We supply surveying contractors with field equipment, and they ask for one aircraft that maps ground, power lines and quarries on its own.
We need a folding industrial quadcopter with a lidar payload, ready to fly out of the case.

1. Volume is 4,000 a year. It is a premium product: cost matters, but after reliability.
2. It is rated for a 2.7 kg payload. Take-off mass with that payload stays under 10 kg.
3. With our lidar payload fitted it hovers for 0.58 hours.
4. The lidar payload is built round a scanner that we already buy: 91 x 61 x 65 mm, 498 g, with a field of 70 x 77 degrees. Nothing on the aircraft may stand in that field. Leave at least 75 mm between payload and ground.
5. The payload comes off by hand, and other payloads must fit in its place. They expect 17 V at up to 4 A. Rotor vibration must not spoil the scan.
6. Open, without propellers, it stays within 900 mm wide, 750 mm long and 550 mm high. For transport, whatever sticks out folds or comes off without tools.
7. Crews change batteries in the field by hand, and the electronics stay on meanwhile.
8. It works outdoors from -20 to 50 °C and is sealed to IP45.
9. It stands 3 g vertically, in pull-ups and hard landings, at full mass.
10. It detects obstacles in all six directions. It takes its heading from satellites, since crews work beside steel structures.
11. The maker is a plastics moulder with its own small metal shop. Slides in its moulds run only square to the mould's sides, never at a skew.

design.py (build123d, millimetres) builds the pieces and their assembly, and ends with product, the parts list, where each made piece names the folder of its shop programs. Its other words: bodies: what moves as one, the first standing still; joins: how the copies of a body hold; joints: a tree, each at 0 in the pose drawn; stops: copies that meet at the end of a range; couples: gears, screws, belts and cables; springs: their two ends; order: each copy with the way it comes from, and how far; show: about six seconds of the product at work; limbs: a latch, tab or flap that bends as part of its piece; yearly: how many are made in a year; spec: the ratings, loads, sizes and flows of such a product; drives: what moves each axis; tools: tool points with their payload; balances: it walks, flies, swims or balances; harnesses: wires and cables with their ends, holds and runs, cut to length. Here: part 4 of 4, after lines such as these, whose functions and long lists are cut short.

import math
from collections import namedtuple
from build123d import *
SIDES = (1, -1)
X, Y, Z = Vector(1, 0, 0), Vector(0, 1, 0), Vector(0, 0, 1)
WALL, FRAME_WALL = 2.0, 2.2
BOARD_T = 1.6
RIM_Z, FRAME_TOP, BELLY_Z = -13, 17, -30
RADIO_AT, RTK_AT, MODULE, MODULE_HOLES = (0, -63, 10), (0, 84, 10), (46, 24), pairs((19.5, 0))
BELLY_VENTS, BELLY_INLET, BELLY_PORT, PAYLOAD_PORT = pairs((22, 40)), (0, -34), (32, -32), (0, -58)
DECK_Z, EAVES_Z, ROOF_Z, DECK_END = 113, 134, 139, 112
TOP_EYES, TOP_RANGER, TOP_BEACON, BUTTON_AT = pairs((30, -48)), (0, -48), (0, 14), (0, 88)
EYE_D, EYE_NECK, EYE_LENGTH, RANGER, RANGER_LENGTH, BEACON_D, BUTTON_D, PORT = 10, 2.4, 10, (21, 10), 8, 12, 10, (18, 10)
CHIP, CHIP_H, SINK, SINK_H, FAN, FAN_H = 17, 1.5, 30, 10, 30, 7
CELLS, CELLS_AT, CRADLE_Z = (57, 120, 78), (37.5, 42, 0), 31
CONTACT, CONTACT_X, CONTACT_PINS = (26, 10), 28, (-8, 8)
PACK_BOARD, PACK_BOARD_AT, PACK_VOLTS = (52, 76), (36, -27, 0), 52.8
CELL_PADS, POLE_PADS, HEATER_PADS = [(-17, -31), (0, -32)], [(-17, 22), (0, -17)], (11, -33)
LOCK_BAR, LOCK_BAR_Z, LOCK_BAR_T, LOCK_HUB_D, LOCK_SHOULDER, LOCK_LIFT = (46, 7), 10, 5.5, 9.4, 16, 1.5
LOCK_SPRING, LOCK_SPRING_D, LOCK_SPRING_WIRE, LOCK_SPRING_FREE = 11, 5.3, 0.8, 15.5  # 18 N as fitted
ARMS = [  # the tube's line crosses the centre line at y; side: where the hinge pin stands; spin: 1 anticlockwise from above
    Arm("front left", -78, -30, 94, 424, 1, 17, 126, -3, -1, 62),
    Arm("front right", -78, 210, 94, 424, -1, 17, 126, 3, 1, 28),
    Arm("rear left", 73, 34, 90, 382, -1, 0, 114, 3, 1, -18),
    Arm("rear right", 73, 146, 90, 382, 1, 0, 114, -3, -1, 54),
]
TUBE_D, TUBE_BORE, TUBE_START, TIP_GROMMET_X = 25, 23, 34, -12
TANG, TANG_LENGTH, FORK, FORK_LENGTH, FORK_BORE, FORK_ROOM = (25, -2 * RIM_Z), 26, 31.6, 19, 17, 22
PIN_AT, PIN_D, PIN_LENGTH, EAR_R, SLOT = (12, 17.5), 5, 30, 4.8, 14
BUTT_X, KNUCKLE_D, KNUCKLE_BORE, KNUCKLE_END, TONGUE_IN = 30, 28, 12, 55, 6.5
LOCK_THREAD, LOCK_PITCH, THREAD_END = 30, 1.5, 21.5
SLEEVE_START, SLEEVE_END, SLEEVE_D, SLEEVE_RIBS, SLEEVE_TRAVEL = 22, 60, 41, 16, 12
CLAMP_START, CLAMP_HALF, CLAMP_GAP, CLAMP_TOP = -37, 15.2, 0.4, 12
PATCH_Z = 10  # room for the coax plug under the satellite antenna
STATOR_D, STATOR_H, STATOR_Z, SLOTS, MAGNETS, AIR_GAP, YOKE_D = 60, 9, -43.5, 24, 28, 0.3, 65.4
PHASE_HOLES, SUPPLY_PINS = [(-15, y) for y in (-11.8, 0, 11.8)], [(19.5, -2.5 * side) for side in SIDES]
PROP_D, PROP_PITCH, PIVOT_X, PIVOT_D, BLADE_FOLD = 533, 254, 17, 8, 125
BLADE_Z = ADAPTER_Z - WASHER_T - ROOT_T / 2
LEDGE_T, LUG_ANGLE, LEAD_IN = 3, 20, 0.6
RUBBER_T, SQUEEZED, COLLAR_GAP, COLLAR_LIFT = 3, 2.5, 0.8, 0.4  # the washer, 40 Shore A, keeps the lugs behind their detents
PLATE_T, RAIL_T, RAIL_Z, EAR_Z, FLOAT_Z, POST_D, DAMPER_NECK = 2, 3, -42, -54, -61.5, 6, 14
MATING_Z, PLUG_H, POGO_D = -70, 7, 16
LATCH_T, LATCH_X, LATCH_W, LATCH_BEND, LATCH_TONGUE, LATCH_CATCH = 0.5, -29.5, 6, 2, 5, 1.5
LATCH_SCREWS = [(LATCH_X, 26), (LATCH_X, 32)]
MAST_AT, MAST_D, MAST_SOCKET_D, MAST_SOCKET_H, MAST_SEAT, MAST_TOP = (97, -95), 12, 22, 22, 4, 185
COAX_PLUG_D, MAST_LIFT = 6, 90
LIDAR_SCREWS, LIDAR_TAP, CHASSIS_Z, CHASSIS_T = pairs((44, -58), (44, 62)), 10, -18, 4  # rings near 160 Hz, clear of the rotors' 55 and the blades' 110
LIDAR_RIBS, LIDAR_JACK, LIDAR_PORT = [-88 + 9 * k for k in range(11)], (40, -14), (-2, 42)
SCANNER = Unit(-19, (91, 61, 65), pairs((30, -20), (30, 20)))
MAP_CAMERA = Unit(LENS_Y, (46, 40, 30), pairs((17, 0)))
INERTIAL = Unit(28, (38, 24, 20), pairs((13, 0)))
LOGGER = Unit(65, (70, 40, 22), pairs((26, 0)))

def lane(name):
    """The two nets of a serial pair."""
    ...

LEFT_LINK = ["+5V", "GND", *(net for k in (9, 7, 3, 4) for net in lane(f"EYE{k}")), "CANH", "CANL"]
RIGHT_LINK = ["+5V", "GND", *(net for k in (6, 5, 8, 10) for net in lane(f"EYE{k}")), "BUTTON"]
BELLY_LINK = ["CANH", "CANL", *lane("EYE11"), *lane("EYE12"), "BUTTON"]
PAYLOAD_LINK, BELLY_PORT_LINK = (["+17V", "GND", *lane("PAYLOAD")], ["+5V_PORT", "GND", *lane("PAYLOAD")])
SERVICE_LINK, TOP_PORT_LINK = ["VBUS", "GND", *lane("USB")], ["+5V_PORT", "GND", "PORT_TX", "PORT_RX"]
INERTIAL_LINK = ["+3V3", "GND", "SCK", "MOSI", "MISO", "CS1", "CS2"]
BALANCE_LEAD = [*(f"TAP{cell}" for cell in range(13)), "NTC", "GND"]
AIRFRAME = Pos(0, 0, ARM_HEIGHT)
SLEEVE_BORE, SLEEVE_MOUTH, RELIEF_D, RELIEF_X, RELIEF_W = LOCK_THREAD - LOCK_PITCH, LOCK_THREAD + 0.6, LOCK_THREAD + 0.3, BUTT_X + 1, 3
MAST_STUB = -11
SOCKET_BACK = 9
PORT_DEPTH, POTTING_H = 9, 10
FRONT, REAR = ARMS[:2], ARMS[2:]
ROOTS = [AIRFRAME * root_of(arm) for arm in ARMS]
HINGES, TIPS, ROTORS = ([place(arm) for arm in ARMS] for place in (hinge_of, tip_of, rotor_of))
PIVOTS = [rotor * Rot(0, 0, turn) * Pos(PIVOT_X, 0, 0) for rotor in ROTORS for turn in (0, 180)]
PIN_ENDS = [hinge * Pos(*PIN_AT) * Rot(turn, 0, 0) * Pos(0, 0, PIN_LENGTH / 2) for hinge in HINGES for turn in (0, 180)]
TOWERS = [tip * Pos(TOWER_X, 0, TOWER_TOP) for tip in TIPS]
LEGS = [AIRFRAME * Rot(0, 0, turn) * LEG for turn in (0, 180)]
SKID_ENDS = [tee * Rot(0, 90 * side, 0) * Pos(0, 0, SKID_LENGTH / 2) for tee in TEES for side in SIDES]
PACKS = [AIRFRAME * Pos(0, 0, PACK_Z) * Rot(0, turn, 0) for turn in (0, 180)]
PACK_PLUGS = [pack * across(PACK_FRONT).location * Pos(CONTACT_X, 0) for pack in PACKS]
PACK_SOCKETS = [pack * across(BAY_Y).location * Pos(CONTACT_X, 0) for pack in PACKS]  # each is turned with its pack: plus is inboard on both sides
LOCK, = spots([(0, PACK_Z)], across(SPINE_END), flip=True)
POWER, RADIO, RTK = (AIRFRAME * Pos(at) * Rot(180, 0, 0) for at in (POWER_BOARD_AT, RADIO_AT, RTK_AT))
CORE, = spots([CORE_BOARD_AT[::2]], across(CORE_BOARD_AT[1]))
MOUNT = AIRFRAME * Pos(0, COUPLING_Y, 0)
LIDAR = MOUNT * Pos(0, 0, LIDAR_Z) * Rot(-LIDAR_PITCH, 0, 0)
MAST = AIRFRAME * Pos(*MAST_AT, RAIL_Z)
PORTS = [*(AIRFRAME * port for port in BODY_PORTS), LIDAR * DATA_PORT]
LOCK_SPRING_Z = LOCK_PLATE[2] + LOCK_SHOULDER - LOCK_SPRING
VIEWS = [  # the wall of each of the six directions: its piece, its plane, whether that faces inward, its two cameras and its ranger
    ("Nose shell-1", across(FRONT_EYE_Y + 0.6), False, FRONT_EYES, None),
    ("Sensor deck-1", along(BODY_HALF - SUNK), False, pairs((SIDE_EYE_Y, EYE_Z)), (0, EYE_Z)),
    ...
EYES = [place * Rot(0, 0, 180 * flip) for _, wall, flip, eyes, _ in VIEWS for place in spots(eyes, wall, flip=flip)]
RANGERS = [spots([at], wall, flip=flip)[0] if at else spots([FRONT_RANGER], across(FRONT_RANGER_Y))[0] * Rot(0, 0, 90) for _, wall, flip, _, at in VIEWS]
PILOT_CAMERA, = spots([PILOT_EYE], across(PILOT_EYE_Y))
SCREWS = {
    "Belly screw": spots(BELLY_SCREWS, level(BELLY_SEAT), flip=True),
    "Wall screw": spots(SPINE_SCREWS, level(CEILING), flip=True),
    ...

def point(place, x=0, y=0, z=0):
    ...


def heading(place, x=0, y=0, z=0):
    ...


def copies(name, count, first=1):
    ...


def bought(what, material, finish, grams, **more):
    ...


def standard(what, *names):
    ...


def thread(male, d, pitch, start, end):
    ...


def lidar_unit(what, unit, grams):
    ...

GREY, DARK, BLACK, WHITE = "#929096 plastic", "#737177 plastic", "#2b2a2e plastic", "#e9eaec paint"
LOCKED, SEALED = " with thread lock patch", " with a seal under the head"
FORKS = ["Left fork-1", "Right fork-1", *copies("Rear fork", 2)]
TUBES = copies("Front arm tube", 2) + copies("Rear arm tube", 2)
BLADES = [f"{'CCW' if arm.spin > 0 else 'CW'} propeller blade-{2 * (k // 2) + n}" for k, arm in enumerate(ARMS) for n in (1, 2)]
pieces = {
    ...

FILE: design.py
    "Link antenna": bought("2.4 and 5.8 GHz dipole antenna with coax lead", "FR4", "black plastic", 3),
    "Satellite antenna": bought("embedded multi-band helix GNSS antenna with coax lead", "FR4", "copper", 12),
    "Mast antenna": bought("helix GNSS antenna 29 x 67 with coax lead", "ASA", DARK, 25),
    "Coax contact": bought("blind-mate coax contact BMA", "brass", "gold", 2),
    "Antenna jack": bought("sealed right-angle SMA bulkhead jack with its plug and weather boot", "brass", "nickel", 14),
    "Payload contact": bought("round spring contact block 16 mm, 4 A, with potted lead", "PBT", "black plastic", 3),
    "Foam tape": bought("self-adhesive silicone foam strip 9 x 1.5, 96 long", "foam", "dark grey rubber", 0.3),
    "Outlet mesh": bought("self-adhesive water-repellent vent mesh 22 x 15", "PET", "black plastic", 0.05),
    "Inlet mesh": bought("self-adhesive water-repellent vent mesh 35 x 22", "PET", "black plastic", 0.1),
    "Vent mesh": bought("self-adhesive water-repellent vent mesh 49 x 5", "PET", "black plastic", 0.05),
    "Light pipe": bought("light pipe 1.9 x 13", "PC", "clear", 0.05),
    "Lead bush": bought("insulating bush 3 x 5 x 2.5", "PA6", "white plastic", 0.02),
    "Payload socket": bought("sealed M8 panel socket, 4 pins, 4 A, with leads", "brass", "nickel", 4, threads=[thread(True, 8, 0.5, (0, 0, 0), (0, 0, SOCKET_BACK))]),
    "Payload socket nut": bought("panel nut M8 x 0.5", "brass", "nickel", 1, threads=[thread(False, 8, 0.5, (0, 0, 0), (0, 0, 3))]),
    "Port socket": bought("sealed USB-C panel socket with lead", "PBT", "black plastic", 3),
    "Mount mesh": bought("self-adhesive water-repellent vent mesh 15 x 4.2", "PET", "black plastic", 0.02),
    "Cell foam": bought("self-adhesive flame-retardant polyurethane foam pad 114 x 52 x 5", "foam", "dark grey rubber", 3),
    "Carrier pad": bought("self-adhesive damping foam cube 5 x 5 x 5, 0.12 N/mm", "foam", "dark grey rubber", 0.02),
    "Friction ring": bought("tolerance ring 5 x 6 x 12, slips at 1 N m", "stainless spring steel 301", "stainless steel", 0.2, flexible=True),
    "Coupling wave spring": bought("wave washer 34.4 x 39.4 x 0.45, four waves, 1.85 free and 1.1 fitted", "stainless spring steel 301", "stainless steel", 1),
    "Laser scanner": lidar_unit("rotating-prism lidar scanner 905 nm, 70 x 77 degrees, 12 V 9 W", SCANNER, 498),
    "Mapping camera": lidar_unit("26 megapixel mapping camera with 16 mm lens, 5 V 4 W", MAP_CAMERA, 190),
    "Inertial unit": lidar_unit("tactical MEMS inertial unit, 5 V 1.5 W", INERTIAL, 50),
    "Logger": lidar_unit("GNSS receiver and data logger, 17 V 10 W", LOGGER, 110),
    "Scanner window": bought("coated glass window 90 x 44 x 2", "glass", "#a8c81e plastic", 19),
    "Camera window": bought("coated glass window 38 x 2", "glass", "clear", 6),
    "Breather membrane": bought("self-adhesive water-repellent polyester vent membrane, 10 round", "PET", "white plastic", 0.02),
    "Lock spring": bought(f"compression spring {LOCK_SPRING_WIRE} x {LOCK_SPRING_D + LOCK_SPRING_WIRE:g} x {LOCK_SPRING_FREE}, free length {LOCK_SPRING_FREE}, 4 N/mm",
                          "stainless spring steel 301", "stainless steel", 0.5),
    "Lock screw": bought("shoulder screw 4 x 16, M3, with thread lock", "stainless steel", "blackened steel", 2,
                         threads=[thread(True, 3, 0.5, (0, 0, -LOCK_SHOULDER), (0, 0, -LOCK_SHOULDER - 4))]),
    "Blade wave washer": bought("wave washer 8.2 x 13 x 0.2, 1.05 free and 0.7 fitted", "stainless spring steel 301", "stainless steel", 0.1),
    "Friction washer": bought("nylon washer 8.2 x 14 x 1", "PA6", "white plastic", 0.1),
    "Tube dowel": {"bought": "ISO2338 2x6 stainless"},
    "Ferrule dowel": {"bought": "ISO2338 2x6 stainless"},
    "Pin washer": {"bought": "ISO7089 M3"},
    "Coupling dowel": {"bought": "ISO2338 3x10"},
    "Mast nut": {"bought": "ISO4035 M12x1" + LOCKED},
    "Sleeve O-ring": {"bought": "ORING 27.5x1.5"},
    "Mast O-ring": {"bought": "ORING 9.5x1.5"},
    **standard("TAPPING 2.9x9.5", "Wall screw", "Deck screw", "Bulkhead screw", "Bracket screw", "Tie screw", "Damper frame screw"),
    **standard("TAPPING 2.9x9.5" + SEALED, "Belly screw", "Nose screw"),
    **standard("TAPPING 2.9x13", "Leg screw"),
    **standard("TAPPING 2.9x19", "Clamp screw"),
    **standard("TAPPING 2.2x6.5", "Board screw", "Socket screw", "Lock plate screw"),
    **standard("TAPPING 2.2x6.5" + SEALED, "Lid screw"),
    **standard("ISO7380 M3x8" + LOCKED + SEALED, "Fork top screw", "Fork bottom screw", "Motor screw"),
    **standard("ISO7380 M3x8" + LOCKED, "Post screw", "Plug screw", "Coupling screw", "Unit screw"),
    **standard("ISO7380 M3x6" + LOCKED, "Pin screw", "Mast bracket screw"),
    **standard("ISO4762 M2x5" + LOCKED, "Drive screw"),
    **standard("ISO4762 M2x4" + LOCKED, "Latch screw"),
    **standard("ISO4762 M4x16" + LOCKED, "Blade screw"),
    **standard("ISO4762 M3x6" + LOCKED, "Adapter screw"),
    **standard("ISO4762 M3x25" + LOCKED + SEALED, "Lidar screw"),
}
for name in ("Left fork", "Right fork", "Rear fork"):
    pieces[name]["threads"] = [thread(True, LOCK_THREAD, LOCK_PITCH, (BUTT_X, 0, 0), (THREAD_END, 0, 0))]
pieces["Lock sleeve"]["threads"] = [thread(False, LOCK_THREAD, LOCK_PITCH, (SLEEVE_START, 0, 0), (RELIEF_X, 0, 0))]
pieces["Ring latch"]["flexible"] = True

bodies = {"airframe": ["Centre frame-1"], "lock bar": ["Lock bar-1"], "coupling ring": ["Coupling ring-1"],
          "lidar": [*(f"{name}-1" for name in ("Lidar case", "Lidar lid", "Lidar gasket", "Lidar chassis", "Laser scanner", "Mapping camera", "Inertial unit", "Logger",
                                               "Scanner window", "Camera window", "Breather membrane", "Antenna jack", "Coupling plug")),
                    "Payload contact-2", "Port socket-4", "Port flap-4", *copies("Coupling dowel", 2), *copies("Plug screw", 2), *copies("Unit screw", 10), *copies("Lidar screw", 4)],
          "mast": ["Mast foot-1", "Mast O-ring-1", "Mast tube-1", "Mast antenna-1", "Coax contact-2"]}
joins = [
    *([f"Vision camera-{2 * k + n}", view[0], "glue"] for k, view in enumerate(VIEWS) for n in (1, 2)),
    *([f"Infrared ranger-{k}", view[0], "glue"] for k, view in enumerate(VIEWS, 1)),
    *([a, b, "glue"] for a, b in (
        ("Pilot camera-1", "Nose shell-1"), ("Vent cover-1", "Nose shell-1"), ("Vent cover-2", "Nose shell-1"), ("Power button-1", "Deck lid-1"),
        ("Beacon lens-1", "Deck lid-1"), ("Beacon lens-2", "Belly cover-1"), ("Beacon board-1", "Beacon lens-1"), ("Beacon board-2", "Beacon lens-2"),
        ("Heat sink-1", "Vision processor-1"), ("Fan-1", "Heat sink-1"), ("Payload contact-1", "Coupling body-1"), ("Payload contact-2", "Coupling plug-1"),
        ("Coax contact-1", "Mast socket-1"), ("Coax contact-2", "Mast foot-1"), ("Mast tube-1", "Mast foot-1"), ("Mast antenna-1", "Mast tube-1"),
        ("Scanner window-1", "Lidar case-1"), ("Camera window-1", "Lidar case-1"), ("Breather membrane-1", "Lidar case-1"), ("Lidar gasket-1", "Lidar case-1"),
        ("Lid gasket-1", "Sensor deck-1"), ("Nose gasket-1", "Nose shell-1"), ("Arch gasket-1", "Nose shell-1"),
        ("Vent mesh-1", "Vent cover-1"), ("Vent mesh-2", "Vent cover-2"), ("Inertial board-1", "Inertial carrier-1"))),
    *([f"Port socket-{k}", wall, "glue"] for k, wall in enumerate(("Deck lid-1", "Deck lid-1", "Belly cover-1", "Lidar case-1"), 1)),
    *([cube, other, "glue"] for cube in copies("Carrier pad", 4) for other in ("Sensor deck-1", "Inertial carrier-1")),
    *([seal, "Belly cover-1", "glue"] for seal in ("Belly gasket-1", "Inlet mesh-1", "Vent mesh-3", *copies("Outlet mesh", 2))),
    *([seal, "Bulkhead-1", "glue"] for seal in copies("Socket gasket", 2) + copies("Foam tape", 2)),
    *(["Bulkhead-1", other, "glue"] for other in ("Centre frame-1", "Sensor deck-1")),  # screwed over silicone sealant, which carries no load
    ["Antenna jack-1", "Lidar lid-1", "glue"],  # its own nut, and sealant
    ["Vision processor-1", "Core board-1", "solder"],
    *([floor, "Centre frame-1", "weld"] for floor in copies("Stub floor", 4)),
    *([dowel, "Coupling plug-1", "press"] for dowel in copies("Coupling dowel", 2)),
]
LATCH_ROOT, LATCH_LIFT = LATCH_SCREWS[0][1] - 2, 5
limbs = [{"name": "ring latch", "of": "Ring latch-1", "box": [[-45, -8, -6], [-20, LATCH_ROOT, 2]], "at": point(MOUNT, LATCH_X, LATCH_ROOT, FLOAT_Z + LATCH_T / 2), "axis": [-1, 0, 0],
          "range": [0, LATCH_LIFT]}]
springs = [{"copy": "Lock spring-1", "from": ["lock bar", point(LOCK, z=LOCK_SPRING_Z)], "to": ["airframe", point(LOCK, z=LOCK_SPRING_Z + LOCK_SPRING)]}]
joints = [
    {"name": "battery lock", "type": "turn-slide", "on": "airframe", "moves": "lock bar", "at": point(LOCK), "axis": heading(LOCK, z=1),
     "range": {"slide": [0, LOCK_LIFT], "turn": [0, 90]}, "after": {"battery lock.slide": LOCK_LIFT}, "holds_by": ["Lock bar-1", "Battery top-1"]},
    {"name": "payload lock", "type": "hinge", "on": "airframe", "moves": "coupling ring", "at": point(MOUNT, z=MATING_Z), "axis": [0, 0, -1], "range": [0, 90],
     "after": {"ring latch": LATCH_LIFT}, "holds_by": ["Ring latch-1", "Coupling ring-1"]},
    {"name": "payload", "type": "slide", "on": "airframe", "moves": "lidar", "at": point(MOUNT, z=MATING_Z), "axis": [0, 0, -1], "range": [0, 2 * LEDGE_T], "comes_out": True,
     "after": {"ring latch": LATCH_LIFT, "payload lock": 90}, "holds_by": ["Coupling ring-1", "Coupling plug-1"]},
    {"name": "mast", "type": "slide", "on": "airframe", "moves": "mast", "at": point(MAST, z=MAST_SEAT), "axis": [0, 0, 1], "range": [0, MAST_LIFT], "loose": True},
]
stops = [{"joint": joint, "at": angle, "between": between} for angle in (0, 90) for joint, between in (
    ("battery lock.turn", ["Lock bar-1", "Lock plate-1"]), ("payload lock", ["Coupling ring-1", "Coupling plug-1"]),
    ("left leg collar.turn", ["Leg collar-1", "Leg socket-1"]), ("right leg collar.turn", ["Leg collar-2", "Leg socket-2"]))]
drives, couples = [], []

for k, side in enumerate(("left", "right"), 1):
    pipes, foams = copies("Light pipe", 4, 4 * k - 3), copies("Cell foam", 2, 2 * k - 1)
    bodies[f"{side} battery"] = [f"{name}-{k}" for name in ("Battery top", "Battery bottom", "Cell stack", "Battery board", "Battery plug")] + pipes + foams
    bodies[f"{side} leg"] = [f"{name}-{k}" for name in ("Strut", "Strut ferrule", "Ferrule dowel", "Skid tee", "Skid")] + copies("Skid end", 2, 2 * k - 1)
    bodies[f"{side} collar"] = [f"Leg collar-{k}", f"Collar washer-{k}"]
    joins += [[f"Battery top-{k}", f"Battery bottom-{k}", "weld"], [f"Battery plug-{k}", f"Battery bottom-{k}", "glue"],
              [foams[0], f"Battery bottom-{k}", "glue"], *([foam, f"Cell stack-{k}", "glue"] for foam in foams), [f"Ferrule dowel-{k}", f"Strut ferrule-{k}", "glue"],
              [f"Battery board-{k}", f"Battery bottom-{k}", "glue"], *([pipe, f"Battery top-{k}", "glue"] for pipe in pipes),
              [f"Strut ferrule-{k}", f"Strut-{k}", "glue"], [f"Strut-{k}", f"Skid tee-{k}", "glue"], [f"Skid-{k}", f"Skid tee-{k}", "glue"],
              *([end, f"Skid-{k}", "glue"] for end in copies("Skid end", 2, 2 * k - 1))]
    joints += [
        {"name": f"{side} battery", "type": "slide", "on": "airframe", "moves": f"{side} battery", "at": point(PACKS[k - 1], *CELLS_AT), "axis": [0, 1, 0],
         "range": [0, 190], "comes_out": True, "after": {"battery lock.slide": LOCK_LIFT, "battery lock.turn": 90}},
        {"name": f"{side} leg", "type": "slide", "on": "airframe", "moves": f"{side} leg", "at": point(LEGS[k - 1]), "axis": heading(LEGS[k - 1], z=-1),
         "range": [0, 30], "comes_out": True, "lifted": True, "after": {f"{side} leg collar.slide": 0, f"{side} leg collar.turn": 90}, "holds_by": [f"Leg collar-{k}", f"Leg socket-{k}"]},
        {"name": f"{side} leg collar", "type": "turn-slide", "on": f"{side} leg", "moves": f"{side} collar", "at": point(LEGS[k - 1]), "axis": heading(LEGS[k - 1], z=1),
         "range": {"slide": [0, COLLAR_LIFT], "turn": [0, 90]}, "after": {f"{side} leg collar.slide": COLLAR_LIFT}, "holds_by": [f"Collar washer-{k}", f"Strut ferrule-{k}"]}]

UNLOCKED = 360 * SLEEVE_TRAVEL / LOCK_PITCH
STOWED = {"mast": MAST_LIFT}
for k, (arm, hinge, tip, tube) in enumerate(zip(ARMS, HINGES, TIPS, TUBES), 1):
    if arm in FRONT:
        aerial = [f"Link antenna-{k}", f"Antenna cover-{k}"]
        joins += [[part, f"Mount cap-{k}", "glue"] for part in aerial]
    else:
        aerial = [f"{name}-{k - 2}" for name in ("Antenna dish", "Satellite antenna", "Antenna dome")]
        joins += [[aerial[0], other, "glue"] for other in (f"Mount cap-{k}", *aerial[1:])]
    outer_rings, inner_rings = copies("Bearing outer ring", 2, 2 * k - 1), copies("Bearing inner ring", 2, 2 * k - 1)
    bodies[f"{arm.name} arm"] = [tube, *aerial, *outer_rings, *(f"{name}-{k}" for name in (
        "Knuckle", "Tube dowel", "Friction ring", "Mount mesh", "Tip grommet", "Motor mount", "Mount cap", "Lamp lens", "Lamp board", "Motor base", "Thermal pad", "Drive board", "Motor stator")),
        *copies("Lead bush", 3, 3 * k - 2), *copies("Clamp screw", 4, 4 * k - 3), *copies("Motor screw", 4, 4 * k - 3), *copies("Drive screw", 3, 3 * k - 2)]
    bodies[f"{arm.name} sleeve"] = [f"Lock sleeve-{k}", f"Sleeve O-ring-{k}"]
    bodies[f"{arm.name} rotor"] = [*(f"{name}-{k}" for name in ("Motor bell", "Motor rotor", "Motor shaft", "Preload shim", "Shaft clip", "Propeller adapter", "Hub plate")),
                                   *inner_rings, *copies("Bell mesh", 6, 6 * k - 5), *copies("Adapter screw", 2, 2 * k - 1), *copies("Blade screw", 2, 2 * k - 1),
                                   *copies("Blade wave washer", 2, 2 * k - 1), *copies("Pivot sleeve", 2, 2 * k - 1), *copies("Friction washer", 4, 4 * k - 3)]
    joins += [[tube, f"Knuckle-{k}", "glue"], [f"Motor mount-{k}", tube, "clamp"], [f"Mount cap-{k}", tube, "clamp"],
              [f"Tip grommet-{k}", tube, "press"], [f"Root grommet-{k}", FORKS[k - 1], "press"],
              [f"Tube dowel-{k}", f"Knuckle-{k}", "press"], [f"Friction ring-{k}", f"Knuckle-{k}", "press"], [f"Mount mesh-{k}", f"Motor mount-{k}", "glue"],
              [f"Lamp lens-{k}", f"Mount cap-{k}", "glue"], [f"Lamp board-{k}", f"Lamp lens-{k}", "glue"],
              *([bush, f"Motor base-{k}", "glue"] for bush in copies("Lead bush", 3, 3 * k - 2)),
              *([mesh, f"Motor bell-{k}", "glue"] for mesh in copies("Bell mesh", 6, 6 * k - 5)),
              [f"Motor stator-{k}", f"Motor base-{k}", "glue"], [f"Motor rotor-{k}", f"Motor bell-{k}", "glue"], [f"Motor shaft-{k}", f"Motor bell-{k}", "press"],
              *([outer, f"Motor base-{k}", "press"] for outer in outer_rings)]
    joins += [[inner, f"Motor shaft-{k}", "press"] for inner in inner_rings]  # a push fit, so that the shim preloads them and the bell comes off
    free_tube = arm.reach - arm.seam + CLAMP_START - SLEEVE_END
    stowed = {f"{arm.name} sleeve.turn": UNLOCKED, f"{arm.name} rotor": 90 - 90 * arm.side * (arm in FRONT) - arm.phase, f"{arm.name} blade 1": -90, f"{arm.name} blade 2": 90}
    STOWED |= stowed
    if arm in REAR:  # the front arm folds first, past the top of its canted arc until it lies on the pack; the rear arm then lies on its sleeve
        ahead = next(j for j in joints if j["name"] == f"{ARMS[k - 3].name} fold")
        stowed = {**ahead["after"], ahead["name"]: ARMS[k - 3].fold, **stowed}
    joints += [
        {"name": f"{arm.name} fold", "type": "hinge", "on": "airframe", "moves": f"{arm.name} arm", "at": point(hinge, *PIN_AT), "axis": heading(hinge, z=1),
         "range": [0, arm.fold], "after": stowed, "holds_by": [f"Lock sleeve-{k}", FORKS[k - 1]]},
        {"name": f"{arm.name} sleeve", "type": "turn-slide", "on": f"{arm.name} arm", "moves": f"{arm.name} sleeve", "at": point(hinge, BUTT_X), "axis": heading(hinge, x=1),
         "range": {"slide": [0, free_tube], "turn": [0, 360 * free_tube / LOCK_PITCH]}, "holds_by": [f"Sleeve O-ring-{k}", f"Knuckle-{k}"]},
        {"name": f"{arm.name} rotor", "type": "hinge", "on": f"{arm.name} arm", "moves": f"{arm.name} rotor", "at": point(tip, z=STATOR_Z), "axis": heading(tip, z=1)}]
    # The thread guides the sleeve for its first 8 mm; beyond that it slides without turning
    couples.append({"follows": f"{arm.name} sleeve.slide", "drive": f"{arm.name} sleeve.turn", "ratio": LOCK_PITCH / 360, "between": [f"Lock sleeve-{k}", FORKS[k - 1]]})
    stops.append({"joint": f"{arm.name} fold", "at": 0, "between": [f"Knuckle-{k}", FORKS[k - 1]]})
    stops += [{"joint": f"{arm.name} sleeve.slide", "at": at, "between": [f"Lock sleeve-{k}", f"{name}-{k}"]} for at, name in ((0, "Knuckle"), (free_tube, "Motor mount"))]
    drives.append({"joint": f"{arm.name} rotor", "by": [f"Motor stator-{k}", f"Motor rotor-{k}"], "rated": 0.8, "peak": 1.3, "speed": 30000})
    for n in (1, 2):
        index = 2 * k + n - 3
        bodies[f"{arm.name} blade {n}"] = [BLADES[index]]
        joints.append({"name": f"{arm.name} blade {n}", "type": "hinge", "on": f"{arm.name} rotor", "moves": f"{arm.name} blade {n}", "at": point(PIVOTS[index], z=BLADE_Z),
                       "axis": heading(tip, z=1), "range": [-BLADE_FOLD, BLADE_FOLD], "holds_by": [f"Friction washer-{2 * index + 1}", BLADES[index]]})


# ---------------------------------------------------------------- order of assembly

UP, DOWN, FORE, AFT = [0, 0, 1], [0, 0, -1], [0, -1, 0], [0, 1, 0]


def put(names, way=None, travel=30):
    return {"put": [names] if isinstance(names, str) else list(names), **({"from": way, "travel": travel} if way else {})}


def drive(name, count=None, first=1):
    """Screws that go in side by side."""
    return put(copies(name, count or len(SCREWS[name]), first), heading(SCREWS[name][first - 1], z=1), 12)


def group(name, way, travel, *steps):
    return [{"group": name, "steps": list(steps)}, put(f"@{name}", way, travel)]


def sensors(view):
    """A direction's cameras and ranger go into their windows from inside."""
    return put([*copies("Vision camera", 2, 2 * view + 1), f"Infrared ranger-{view + 1}"], heading(EYES[2 * view], z=-1), 6)


def arm_steps(k):
    hinge, tip = HINGES[k - 1], TIPS[k - 1]
    out, above, below = heading(tip, x=1), heading(tip, z=1), heading(tip, z=-1)
    lower, upper = ([f"Bearing outer ring-{n}", f"Bearing inner ring-{n}"] for n in (2 * k - 1, 2 * k))
    aerial = [f"Antenna cover-{k}"] if k < 3 else [f"{name}-{k - 2}" for name in ("Antenna dish", "Satellite antenna", "Antenna dome")]
    return [
        *group(f"fork {k}", out, 35, put(FORKS[k - 1]), put(f"Root grommet-{k}", heading(tip, x=-1), 8)),
        drive("Fork top screw", 2, 2 * k - 1), drive("Fork bottom screw", 3, 3 * k - 2),
        *group(f"tube {k}", out, 40, put(f"Knuckle-{k}"), put(f"Friction ring-{k}", heading(hinge, z=1), 15), put(f"Tube dowel-{k}", heading(tip, x=-1), 8), put(TUBES[k - 1], out)),
        put(f"Hinge pin-{k}", heading(hinge, z=1), 32),
        *(step for n in (2 * k - 1, 2 * k) for step in (put(f"Pin washer-{n}", heading(PIN_ENDS[n - 1], z=1), 5), drive("Pin screw", 1, n))),
        *group(f"sleeve {k}", out, 320, put(f"Lock sleeve-{k}"), put(f"Sleeve O-ring-{k}", heading(tip, x=-1), 14)),
        put(f"Tip grommet-{k}", out, 15),
        # No press works through the balls: the lower bearing goes onto the bare shaft by its inner ring and into the base by its outer ring,
        # the upper one goes in by both rings with the shaft backed from below, and the bell goes on against an anvil on the shaft's top end
        *group(f"motor {k}", below, 40,
               put(f"Motor base-{k}"), *group(f"shaft {k}", below, 25, put(f"Motor shaft-{k}"), put(lower, above, 20)),
               put(upper, above, 15), put(f"Preload shim-{k}", above, 10), put(f"Shaft clip-{k}", above, 10),
               put(copies("Lead bush", 3, 3 * k - 2), above, 10), put(f"Motor stator-{k}", below, 20),
               *group(f"bell {k}", below, 30, put(f"Motor bell-{k}"), put(copies("Bell mesh", 6, 6 * k - 5), above, 20), put(f"Motor rotor-{k}", above, 20)),
               put(f"Thermal pad-{k}", above, 10), put(f"Drive board-{k}", above, 10), drive("Drive screw", 3, 3 * k - 2),
               *group(f"mount {k}", above, 35, put(f"Motor mount-{k}"), put(f"Mount mesh-{k}", below, 15)), drive("Motor screw", 4, 4 * k - 3)),
        *group(f"cap {k}", above, 45, put(f"Mount cap-{k}"),
               *group(f"lamp {k}", out, 10, put(f"Lamp lens-{k}"), put(f"Lamp board-{k}", heading(tip, x=-1), 10)),
               *[put(f"Link antenna-{k}", above, 10)] * (k < 3)),
        drive("Clamp screw", 4, 4 * k - 3),
        *(put(part, above, 65) for part in aerial)]


def propeller_steps(k):
    below, washers = heading(TIPS[k - 1], z=-1), copies("Friction washer", 4, 4 * k - 3)
    return [put(f"Propeller adapter-{k}", below, 10), drive("Adapter screw", 2, 2 * k - 1), put(copies("Pivot sleeve", 2, 2 * k - 1), below, 10), put(washers[::2], below, 10),
            put(BLADES[2 * k - 2:2 * k], below, 20), put(washers[1::2], below, 10), put(copies("Blade wave washer", 2, 2 * k - 1), below, 10), put(f"Hub plate-{k}", below, 10),
            drive("Blade screw", 2, 2 * k - 1)]


def leg_steps(k):
    leg = LEGS[k - 1]
    down = heading(leg, z=-1)
    return [put(f"Leg socket-{k}", [SIDES[k - 1], 0, 0], 20), drive("Leg screw", 4, 4 * k - 3),
            *group(f"strut {k}", down, 30, put(f"Strut-{k}"), put(f"Strut ferrule-{k}", heading(leg, z=1), 35),
                   put(f"Ferrule dowel-{k}", heading(leg, y=-1), 8), put(f"Collar washer-{k}", down, 250)),
            {**put(f"Leg collar-{k}", down, 270), "turn": {"at": point(leg), "axis": heading(leg, z=1), "angle": 90}},
            *group(f"skid {k}", down, 30, put(f"Skid tee-{k}"), put(f"Skid-{k}", AFT, 190),
                   *(put(f"Skid end-{n}", heading(SKID_ENDS[n - 1], z=1), 25) for n in (2 * k - 1, 2 * k)))]


def battery_steps(k):
    open_side = heading(PACKS[k - 1], z=1)
    return group(f"battery {k}", AFT, 200, put(f"Battery bottom-{k}"),
                 *(put(copy, open_side, 50) for copy in (f"Cell foam-{2 * k - 1}", f"Cell stack-{k}", f"Cell foam-{2 * k}", f"Battery board-{k}", f"Battery plug-{k}", f"Battery top-{k}")),
                 put(copies("Light pipe", 4, 4 * k - 3), heading(PACKS[k - 1], x=1), 15))


order = [
    put("Centre frame-1"), put(copies("Stub floor", 4), DOWN, 10),
    *group("spine", UP, 20, put("Centre wall-1"), put("Bulkhead-1", FORE, 20), drive("Bulkhead screw"), put(copies("Battery socket", 2), FORE, 45), drive("Socket screw"),
           put(copies("Socket gasket", 2), AFT, 12), *(put(f"Foam tape-{k}", [side, 0, 0], 5) for k, side in enumerate(SIDES, 1))),
    drive("Wall screw"),
    put(["Power board-1", "Radio module-1", "RTK receiver-1"], DOWN), drive("Board screw", 8),
    *group("core", FORE, 20, put("Core board-1"), put("Vision processor-1", FORE, 5), put("Heat sink-1", FORE, 5), put("Fan-1", FORE, 5)), drive("Board screw", 4, 9),
    *group("deck", UP, 20, put("Sensor deck-1"), sensors(1), sensors(2), sensors(3)), drive("Deck screw"),
    put(copies("Carrier pad", 4), UP, 20), *group("inertial", UP, 20, put("Inertial carrier-1"), put("Inertial board-1", UP, 5)),
    put("Flight board-1", UP, 20), drive("Board screw", 4, 13),
    *(step for k in (1, 2, 3, 4) for step in arm_steps(k)),
    *group("nose", FORE, 80, put("Nose shell-1"), sensors(0), put("Pilot camera-1", AFT, 20), put(copies("Vent cover", 2), FORE, 20),
           put(copies("Vent mesh", 2), AFT, 10), put("Nose gasket-1", DOWN, 5), put("Arch gasket-1", AFT, 5)),
    drive("Nose screw"), put("Lid gasket-1", UP, 10),
    *group("lid", UP, 20, put("Deck lid-1"), sensors(4), put(["Beacon lens-1", "Power button-1", *copies("Port socket", 2)], DOWN, 10), put("Beacon board-1", DOWN, 10), put(copies("Port flap", 2), UP, 6)),
    drive("Lid screw"),
    put("Leg tie-1", DOWN, 20), drive("Tie screw"),
    *group("belly", DOWN, 30, put("Belly cover-1"), sensors(5), put("Beacon lens-2", UP, 10), put("Beacon board-2", UP, 10), put(["Port flap-3", "Payload socket-1"], DOWN, 12),
           put("Payload socket nut-1", UP, 10),
           put(["Belly gasket-1", "Inlet mesh-1", "Vent mesh-3", "Port socket-3", *copies("Outlet mesh", 2)], UP, 20)),
    drive("Belly screw"),
    *(step for k in (1, 2) for step in leg_steps(k)),

    *group("damped mount", DOWN, 60, put("Damper frame-1"), put("Payload bracket-1", UP, 10), drive("Damper frame screw", 2), put(copies("Damper", 4), UP, 10),
           put(copies("Hanger post", 4), DOWN, 25), put(copies("Damper rail", 2), UP, 10), drive("Post screw", 4),
           *group("mast base", [1, 0, 0], 20, put("Mast bracket-1"), put("Mast socket-1", UP, 15), put("Mast nut-1", DOWN, 12), put("Coax contact-1", DOWN, 20)),
           drive("Mast bracket screw")),
    drive("Bracket screw"), drive("Damper frame screw", 2, 3),
    # At the works the lidar is coupled on the bench and hung with the floating frame; in the field it comes off at the ring
    *group("lidar", DOWN, 30, put("Lidar case-1"), put(["Scanner window-1", "Camera window-1", "Breather membrane-1", "Port socket-4"], UP, 100), put("Port flap-4", heading(LIDAR, z=-1), 6),
           *group("chassis", UP, 80, put("Lidar chassis-1"), put(["Laser scanner-1", "Mapping camera-1", "Inertial unit-1", "Logger-1"], DOWN, 10), drive("Unit screw")),
           put("Lidar gasket-1", UP, 10),
           *group("lidar lid", UP, 20, put("Lidar lid-1"), put("Antenna jack-1", heading(LIDAR, z=1), 10), put("Coupling plug-1", UP, 10), drive("Plug screw"),
                  put(["Payload contact-2", *copies("Coupling dowel", 2)], UP, 10)),
           drive("Lidar screw"),
           put("Coupling body-1", UP, 10), put(["Payload contact-1", "Coupling wave spring-1"], UP, 10), put("Coupling washer-1", UP, 10),
           {**put("Coupling ring-1", UP, 15), "turn": {"at": point(MOUNT), "axis": DOWN, "angle": 90}},
           put("Floating frame-1", UP, 10), drive("Coupling screw"), put("Ring latch-1", UP, 10), drive("Latch screw")),
    drive("Post screw", 4, 5),
    *group("mast", UP, 30, put("Mast foot-1"), put(["Mast O-ring-1", "Coax contact-2"], DOWN, 20), put("Mast tube-1", UP, 20), put("Mast antenna-1", UP, 15)),
    *(step for k in (1, 2, 3, 4) for step in propeller_steps(k)),
    put("Lock plate-1", AFT, 10), drive("Lock plate screw"),
    *(step for k in (1, 2) for step in battery_steps(k)),
    put("Lock bar-1", AFT, 15), put("Lock spring-1", AFT, 15), put("Lock screw-1", AFT, 25),
]


# ---------------------------------------------------------------- wiring
# Rails: PACK1, PACK2  52.8 V from each pack's board (fuse 30 A), 10 A each in hover and 28 A at the peak
#        +HEAT         52.8 V inside each pack (fuse 1 A), 0.6 A to the heater film, switched by the pack's board
#        VBAT          52.8 V behind the power board's bay switches; to each arm (fuse 15 A) 5 A in hover, 9 A at rated thrust and 14 A at the peak
#        +17V          power board (fuse 4 A), 1.5 A to this payload;  +5V  power board, 3.6 A to the core and flight boards, sensors, radio and fan
# A pack's contacts are dead until the button pulls its BUTTON contact low; its switch then closes slowly, which charges VBAT without a spark. A long press opens them.
# A bay switch conducts both ways, so braking rotors charge the packs; it is open over an empty bay or a flatter pack.
# The payload and the belly's port have a CAN bus of their own, so a fault outside the hull does not reach the drives.
# Each motor's three phases are soldered to the drive board above it, which takes VBAT and CAN from the arm's harness and needs no encoder.
# Cameras reach the core board directly or through the deck and belly links; rangers, beacons and the button plug into the nearest board.
# There is no wired stop button: the drives stop on a CAN command, or when commands cease.

def socket(board_copy, ref, **more):
    return {"board": board_copy, "ref": ref, **more}


def lead(copy, place, at, out, row=X, by="lead", **more):
    return {"on": copy, "by": by, "at": point(place, *at), "out": heading(place, *out), "row": heading(place, *row), **more}


def by_way_of(place, *points):
    return [point(place, *p) for p in points]


def cores(nets, size="AWG30 PTFE", amps=0.1, ends="ab"):
    """Pin to pin: supplies red, returns black, signals white and blue in turn."""
    kinds = [("black", amps) if net in ("GND", "PACK_RETURN") else ("red", amps) if net[0] == "+" or amps > 4 else (("white", "blue")[k % 2], 0.05) for k, net in enumerate(nets)]
    return [[net, f"{ends[0]}.{k}", f"{ends[1]}.{k}", f"{size} {colour}", load] for k, (net, (colour, load)) in enumerate(zip(nets, kinds), 1)]


def coax(start, end, d=1.13):
    return [{"kind": "coax", "d": d, "from": start, "to": end}]


def link(name, after, a, b, length, points=(), cover=None, **more):
    """A harness of one run."""
    via = ["a", length, *points, "b"]
    return {"name": name, "after": after, "ends": {"a": a, "b": b}, "runs": [{"via": via, "cover": cover} if cover else via], **more}


POWER_1, FLIGHT_1, CORE_1, BOARDS_IN = "Power board-1", "Flight board-1", "Core board-1", "Board screw-13"
BY_LENGTH, BY_WAYS = "each lead reaches only its own socket", "no other socket of its series has its pin count"


def arm_harnesses(k):
    arm, root, tip, esc = ARMS[k - 1], ROOTS[k - 1], TIPS[k - 1], f"Drive board-{k}"
    side, front = SIDES[(k - 1) % 2], arm in FRONT
    supply, bus, radio, through, aerial = (125, 110, 70, 373, 82) if front else (115, 95, 50, 335, 100)
    heavy, light = ([(33, -36, -18), (31, -60, -14), (35, -92, -4)], [(37, -42, -6), (36, -70, -4)]) if front else ([(30, 42, -17), (30, 70, -10), (34, 92, -3)], [(35, 50, -5), (34, 80, -2)])
    heavy, light = (by_way_of(AIRFRAME, *((side * x, y, z) for x, y, z in points)) for points in (heavy, light))
    trunk = {
        "name": f"{arm.name} arm", "after": f"@motor {k}",
        "ends": {"supply": socket(POWER_1, f"J{k + 4}", fitted_in_place=True, keyed=BY_LENGTH), "bus": socket(POWER_1, f"J{k + 8}", fitted_in_place=True, keyed=BY_LENGTH),
                 "radio": lead("Radio module-1" if front else "RTK receiver-1", RADIO if front else RTK, (side * 14, 8 if front else -8, BOARD_T + 0.8), Z, X if front else Y, "U.FL",
                               exit=FORE if front else [side, 0, 0], keyed=BY_LENGTH),
                 "drive": socket(esc, "J1"), "can": socket(esc, "J5"),
                 "aerial": lead(f"Link antenna-{k}", TOWERS[k - 1], (0, 0, 0), -Z) if front else
                 lead(f"Satellite antenna-{k - 2}", TOWERS[k - 1], (0, 8, PATCH_Z - 0.8), -Z, X, "U.FL", exit=heading(tip, y=-1))},
        "holds": {"root": {"by": f"Root grommet-{k}", "at": point(root, 2.5 - TANG_LENGTH), "along": heading(root, 1)},
                  "tip": {"by": f"Tip grommet-{k}", "at": point(tip, TIP_GROMMET_X + 2.5), "along": heading(tip, 1)}},
        "runs": [["supply", supply, *heavy, "root"], {"via": ["bus", bus, *light, "root"], "cover": "twisted"}, ["radio", radio, "root"],
                 {"via": ["root", through, "tip"], "cover": "braid"},
                 ["tip", 36, "drive"], {"via": ["tip", 40, "can"], "cover": "twisted"}, ["tip", aerial, "aerial"]],
        "wires": [[f"ARM{k}>VBAT", "supply.2", "drive.2", "AWG18 silicone red", 9], ["GND", "supply.1", "drive.1", "AWG18 silicone black", 9],
                  *cores(["CANH", "CANL"], "AWG28 PTFE", ends=("bus", "can"))],
        "cables": coax("radio", "aerial")}
    phases = [link(f"motor stator phase lead {phase}, {arm.name}", esc, lead(f"Motor stator-{k}", tip, (*at, STATOR_Z + STATOR_H), Z), socket(esc, f"J{n}", out=heading(tip, z=-1)), 7.3,
                   wires=cores([f"PHASE_{phase}"], "AWG16 PTFE", 11)) for n, (phase, at) in enumerate(zip("UVW", PHASE_HOLES), 2)]
    lamp = link(f"{arm.name} lamp", f"@motor {k}", socket(esc, "J6"), socket(f"Lamp board-{k}", "J1", out=heading(tip, -1)), 80, wires=cores(["+12V", "LAMP_K"]))
    return [trunk, *phases, lamp]


def battery_harnesses(k):
    pack, bms, side, cells, plug = PACKS[k - 1], f"Battery board-{k}", SIDES[k - 1], f"Cell stack-{k}", f"Battery plug-{k}"
    cell_face = CELLS_AT[1] - CELLS[1] / 2
    tabs = [link(f"pack {k} cells {net}", bms, lead(cells, pack, (PACK_BOARD_AT[0] + x, cell_face, z), -Y), socket(bms, f"J{n}", out=AFT), 9.3, wires=cores([net], "AWG14 silicone", 19))
            for n, (net, (x, z)) in enumerate(zip(("BAT", "GND"), CELL_PADS), 1)]
    poles = [link(f"pack {k} pole {n - 2}", plug, socket(bms, f"J{n}", out=FORE), lead(plug, PACK_PLUGS[k - 1], (x, 0, -12), -Z, by="solder"), length, wires=cores([net], "AWG14 silicone", 19))
             for n, (net, x, length) in enumerate(zip(("PACK", "PACK_RETURN"), CONTACT_PINS, (37, 33)), 3)]
    header, place = f"Battery socket-{k}", PACK_SOCKETS[k - 1]
    return [*tabs, *poles,
            link(f"pack {k} balance lead", bms, lead(cells, pack, (64, cell_face, -16), -Y, Z), socket(bms, "J5"), 45, by_way_of(pack, (65, -32, -16), (57, -45, -16)), wires=cores(BALANCE_LEAD)),
            link(f"pack {k} heater", bms, lead(cells, pack, (PACK_BOARD_AT[0] + HEATER_PADS[0] + 2.1, cell_face, HEATER_PADS[1]), -Y, pitch=4.2), socket(bms, "J7", out=AFT), 9.3,
                 wires=cores(["+HEAT", "HEAT_K"], "AWG26 PTFE", 0.6)),
            link(f"pack {k} data", plug, socket(bms, "J6"), lead(plug, PACK_PLUGS[k - 1], (0, 3, -12), -Z, by="solder"), 38, wires=cores(["PACK_TX", "PACK_RX", "BUTTON"])),
            link(f"pack {k} feed", BOARDS_IN, lead(header, place, (0, 0, 10), Z, pins=dict(zip("12", by_way_of(place, *((x, 0, 10) for x in CONTACT_PINS))))),
                 socket(POWER_1, f"J{k}", keyed=BY_LENGTH), 98, by_way_of(AIRFRAME, (side * 26, -89, 48), (side * 21, -88, 18)),
                 wires=[[f"PACK{k}", "a.1", "b.2", "AWG14 silicone red", 19], ["GND", "a.2", "b.1", "AWG14 silicone black", 19]]),
            link(f"pack {k} report", BOARDS_IN, lead(header, place, (CONTACT[0] / 2, 0, 8), X, Y), socket(POWER_1, f"J{k + 2}", keyed=BY_LENGTH), 130,
                 by_way_of(AIRFRAME, (side * 38, -82, 55), (side * 30, -83, 14), (side * 32, -60, 1), (side * 32, -42, -6)), "twisted",
                 wires=cores([f"PACK{k}_TX", f"PACK{k}_RX", "BUTTON"]))]


def sensor_lead(copy, place, depth, board_copy, ref, signals, length):
    return link(f"{copy} lead", BOARDS_IN, socket(board_copy, ref, keyed=BY_LENGTH), lead(copy, place, (0, 0, -depth), -Z), length, cover="twisted", wires=cores(["+5V", "GND", *signals]))


def logger_port(at, out, pins, **more):
    return lead("Logger-1", LIDAR, at, out, by=f"JST GH {pins}", **more)


EYE_SOCKETS = [(CORE_1, "J5", 90), (CORE_1, "J6", 90), (FLIGHT_1, "J5", 35), (FLIGHT_1, "J3", 70), (FLIGHT_1, "J8", 35), (FLIGHT_1, "J6", 70),
               (FLIGHT_1, "J9", 70), (FLIGHT_1, "J11", 70), (FLIGHT_1, "J12", 90), (FLIGHT_1, "J14", 90), (POWER_1, "J17", 80), (POWER_1, "J18", 80)]
RANGER_SOCKETS = [(CORE_1, "J7", "", 105), (FLIGHT_1, "J4", 0, 36), (FLIGHT_1, "J7", 1, 36), (FLIGHT_1, "J10", 2, 50), (FLIGHT_1, "J13", 3, 90), (POWER_1, "J19", "", 100)]
LOGGER_FRONT, LOGGER_FLOOR = LOGGER.y - LOGGER.size[1] / 2, CHASSIS_Z - LOGGER.size[2]

harnesses = [
    *(harness for k in (1, 2, 3, 4) for harness in arm_harnesses(k)),
    *(harness for k in (1, 2) for harness in battery_harnesses(k)),
    *(sensor_lead(f"Vision camera-{k}", place, EYE_LENGTH, on, ref, lane(f"EYE{k}"), length) for k, (place, (on, ref, length)) in enumerate(zip(EYES, EYE_SOCKETS), 1)),
    *(sensor_lead(f"Infrared ranger-{k}", place, RANGER_LENGTH, on, ref, [f"SCL{bus}", f"SDA{bus}"], length)
      for k, (place, (on, ref, bus, length)) in enumerate(zip(RANGERS, RANGER_SOCKETS), 1)),
    sensor_lead("Pilot camera-1", PILOT_CAMERA, 20, CORE_1, "J8", lane("PILOT"), 100),
    link("fan", "Fan-1", socket(CORE_1, "J10"), lead("Fan-1", CORE, (FAN / 2, -6, BOARD_T + CHIP_H + SINK_H + FAN_H / 2), X, Y), 22, wires=cores(["+5V", "FAN_K"])),
    link("button", BOARDS_IN, socket(FLIGHT_1, "J16"), lead("Power button-1", AIRFRAME, (*BUTTON_AT, ROOF_Z - 7), -Z), 80, wires=cores(["BUTTON", "GND"])),
    link("top beacon", BOARDS_IN, socket(FLIGHT_1, "J15"), socket("Beacon board-1", "J1", out=DOWN), 75, wires=cores(["+5V", "LAMP_K"])),
    link("bottom beacon", BOARDS_IN, socket(POWER_1, "J20"), socket("Beacon board-2", "J1", out=UP), 80, wires=cores(["+5V", "LAMP_K"])),
    link("core supply", BOARDS_IN, socket(POWER_1, "J13"), socket(CORE_1, "J1"), 145, by_way_of(AIRFRAME, (-3, -40, -15), (-5, -90, -8), (-7, -108, 15), (-9, -116, 33)), "sleeve",
         wires=cores(["+5V", "+5V", "GND", "GND"], "AWG22 silicone", 1.7)),
    link("belly link", BOARDS_IN, socket(POWER_1, "J14"), socket(CORE_1, "J2"), 120, by_way_of(AIRFRAME, (2, -55, -8), (5, -98, 0), (9, -108, 17), (9, -113, 34)), "twisted",
         wires=cores(BELLY_LINK)),
    *(link(f"{name} deck link", BOARDS_IN, socket(CORE_1, f"J{k + 2}"), socket(FLIGHT_1, f"J{k}"), 130,
           by_way_of(AIRFRAME, (side * 20, -113, 101), (side * 19, -98, 117), (side * 18, -66, 120), (side * 16, -42, 123), (side * 12, -26, 133)), "twisted", wires=cores(nets, amps=0.5))
      for k, (name, side, nets) in enumerate((("left", 1, LEFT_LINK), ("right", -1, RIGHT_LINK)), 1)),
    link("radio", BOARDS_IN, socket(CORE_1, "J9"), lead("Radio module-1", RADIO, (5, MODULE[1] / 2, BOARD_T / 2), Y), 70, by_way_of(AIRFRAME, (21, -112, 32), (14, -103, 14)), "twisted",
         wires=cores(["+5V", "GND", *lane("LINK")], "AWG28 PTFE", 0.8)),
    link("RTK", BOARDS_IN, socket(POWER_1, "J16"), lead("RTK receiver-1", RTK, (0, MODULE[1] / 2, BOARD_T / 2), Y), 34, cover="twisted", wires=cores(["+5V", "GND", "CANH", "CANL"], amps=0.2)),
    link("inertial board", BOARDS_IN, socket(FLIGHT_1, "J17"), socket("Inertial board-1", "J1"), 45, wires=cores(INERTIAL_LINK, "AWG32 silicone", 0.02)),
    *(link(name, BOARDS_IN, socket(on, ref, keyed=key), lead(f"Port socket-{k}", PORTS[k - 1], (0, side * (PORT[1] + 5) / 2, -WALL - 6), Y * side), 80, cover="twisted", wires=cores(nets, amps=0.5))
      for k, (name, on, ref, side, nets, key) in enumerate((("service port", FLIGHT_1, "J18", -1, SERVICE_LINK, BY_WAYS), ("top port", FLIGHT_1, "J19", 1, TOP_PORT_LINK, BY_WAYS),
                                                            ("belly port", POWER_1, "J21", 1, BELLY_PORT_LINK, BY_LENGTH)), 1)),
    link("payload socket", BOARDS_IN, socket(POWER_1, "J15"), lead("Payload socket-1", AIRFRAME, (*PAYLOAD_PORT, BELLY_Z + SOCKET_BACK), Z), 90, wires=cores(PAYLOAD_LINK, "AWG22 PTFE", 4)),
    link("payload", "Post screw-5", lead("Payload socket-1", AIRFRAME, (*PAYLOAD_PORT, BELLY_Z - 2), -Z, by="M8 4", exit=FORE),
         lead("Payload contact-1", MOUNT, (0, 0, MATING_Z + POTTING_H), Z), 90, cover="sleeve", wires=cores(PAYLOAD_LINK, "AWG22 PTFE", 4)),
    link("lidar data", "@chassis", logger_port((-LOGGER.size[0] / 2, 78, CHASSIS_Z - LOGGER.size[2] / 2), -X, 8, row=Z), lead("Port socket-4", PORTS[3], (0, 0, -WALL - PORT_DEPTH), -Z), 115,
         cover="twisted", wires=cores([*SERVICE_LINK, *lane("USB_TX"), *lane("USB_RX")], amps=0.5)),
    link("mast lead", "@lidar", lead("Antenna jack-1", LIDAR, (LIDAR_JACK[0] + 22, LIDAR_JACK[1], 6.5), X, Y), lead("Coax contact-1", MAST, (0, 0, MAST_STUB), -Z, by="solder"), 90, cables=coax("a", "b", 2.5)),
    link("mast", "Mast antenna-1", lead("Coax contact-2", MAST, (0, 0, 2 * MAST_SEAT - MAST_STUB), Z, by="solder"), lead("Mast antenna-1", MAST, (0, 0, MAST_TOP), -Z), 170, cables=coax("a", "b")),
    link("lidar supply", "Unit screw-1", lead("Logger-1", LIDAR, (27, LOGGER_FRONT, -30), -Y, by="JST PH 4"), lead("Payload contact-2", MOUNT, (0, 0, MATING_Z - POTTING_H), -Z), 105,
         by_way_of(LIDAR, (31, 30, -20), (24, 22, -8), (6, 5, -8)), wires=cores(PAYLOAD_LINK, "AWG24 PTFE", 1.5)),
    link("lidar aerial", "Unit screw-1", lead("Logger-1", LIDAR, (LOGGER.size[0] / 2 + 0.8, 51, -22), X, Z, "U.FL", exit=heading(LIDAR, y=-1)),
         lead("Antenna jack-1", LIDAR, (*LIDAR_JACK, -5), -Z), 100, by_way_of(LIDAR, (40, 28, -15), (40, 8, -10)), cables=coax("a", "b")),
    link("scanner", "Unit screw-1", logger_port((12, 55, LOGGER_FLOOR), -Z, 6), lead("Laser scanner-1", LIDAR, (12, SCANNER.y + SCANNER.size[1] / 2, -55), Y), 55, cover="twisted",
         wires=cores(["+12V", "GND", *lane("SCAN_TX"), *lane("SCAN_RX")], "AWG28 PTFE", 0.75)),
    link("inertial unit", "Unit screw-1", logger_port((-10, 55, LOGGER_FLOOR), -Z, 4), lead("Inertial unit-1", LIDAR, (-10, INERTIAL.y, CHASSIS_Z - INERTIAL.size[2]), -Z), 40,
         cover="twisted", wires=cores(["+5V", "GND", *lane("MOTION")], amps=0.3)),
    link("mapping camera", "Unit screw-1", logger_port((-27, LOGGER_FRONT, -30), -Y, 5), lead("Mapping camera-1", LIDAR, (-MAP_CAMERA.size[0] / 2, -82, -28), -X, Y), 75,
         [point(LIDAR, -34, 28, -18), "chassis", 90, *by_way_of(LIDAR, (-37, -66, -9), (-36, -82, -16))], "twisted", wires=cores(["+5V", "GND", *lane("PHOTO"), "SHUTTER"], "AWG28 PTFE", 0.8),
         holds={"chassis": {"by": "tape", "on": "Lidar chassis-1", "at": point(LIDAR, -38, SCANNER.y, CHASSIS_Z + CHASSIS_T + 1.1), "along": heading(LIDAR, y=-1)}}),
]


def spun(turns):
    return {f"{arm.name} rotor": 360 * turns * arm.spin for arm in ARMS}


product = {
    "name": "Industrial quadcopter drone with lidar payload",
    "yearly": 4000,
    "pieces": pieces,
    "bodies": bodies,
    "joins": joins,
    "joints": joints,
    "stops": stops,
    "couples": couples,
    "limbs": limbs,
    "springs": springs,
    "drives": drives,
    "tools": [{"on": "Coupling body-1", "at": point(MOUNT, z=MATING_Z), "payload_kg": 2.7}],  # the aircraft's rating; the lidar as drawn is a part of it
    "balances": True,
    "harnesses": harnesses,
    "order": order,
    "show": [{"light": True, "seconds": 0.3}, {"move": spun(6), "seconds": 3.5, "steady": True},
             {"move": {joint: angle + spun(7).get(joint, 0) for joint, angle in STOWED.items()}, "seconds": 1},
             *({"move": {f"{arm.name} fold": arm.fold for arm in arms}, "seconds": 1} for arms in (FRONT, REAR))],
    # 6.3 kg with batteries, and 1.61 kg estimated for a lidar of this size
    "spec": {"grams": 7910, "volts": 52.8, "watts": 910, "run_hours": 0.58, "ip": 45, "use": "outdoor", "celsius": [-20, 50], "rpm": 3300,
             "hot": dict.fromkeys(copies("Cell stack", 2), 40)},
}
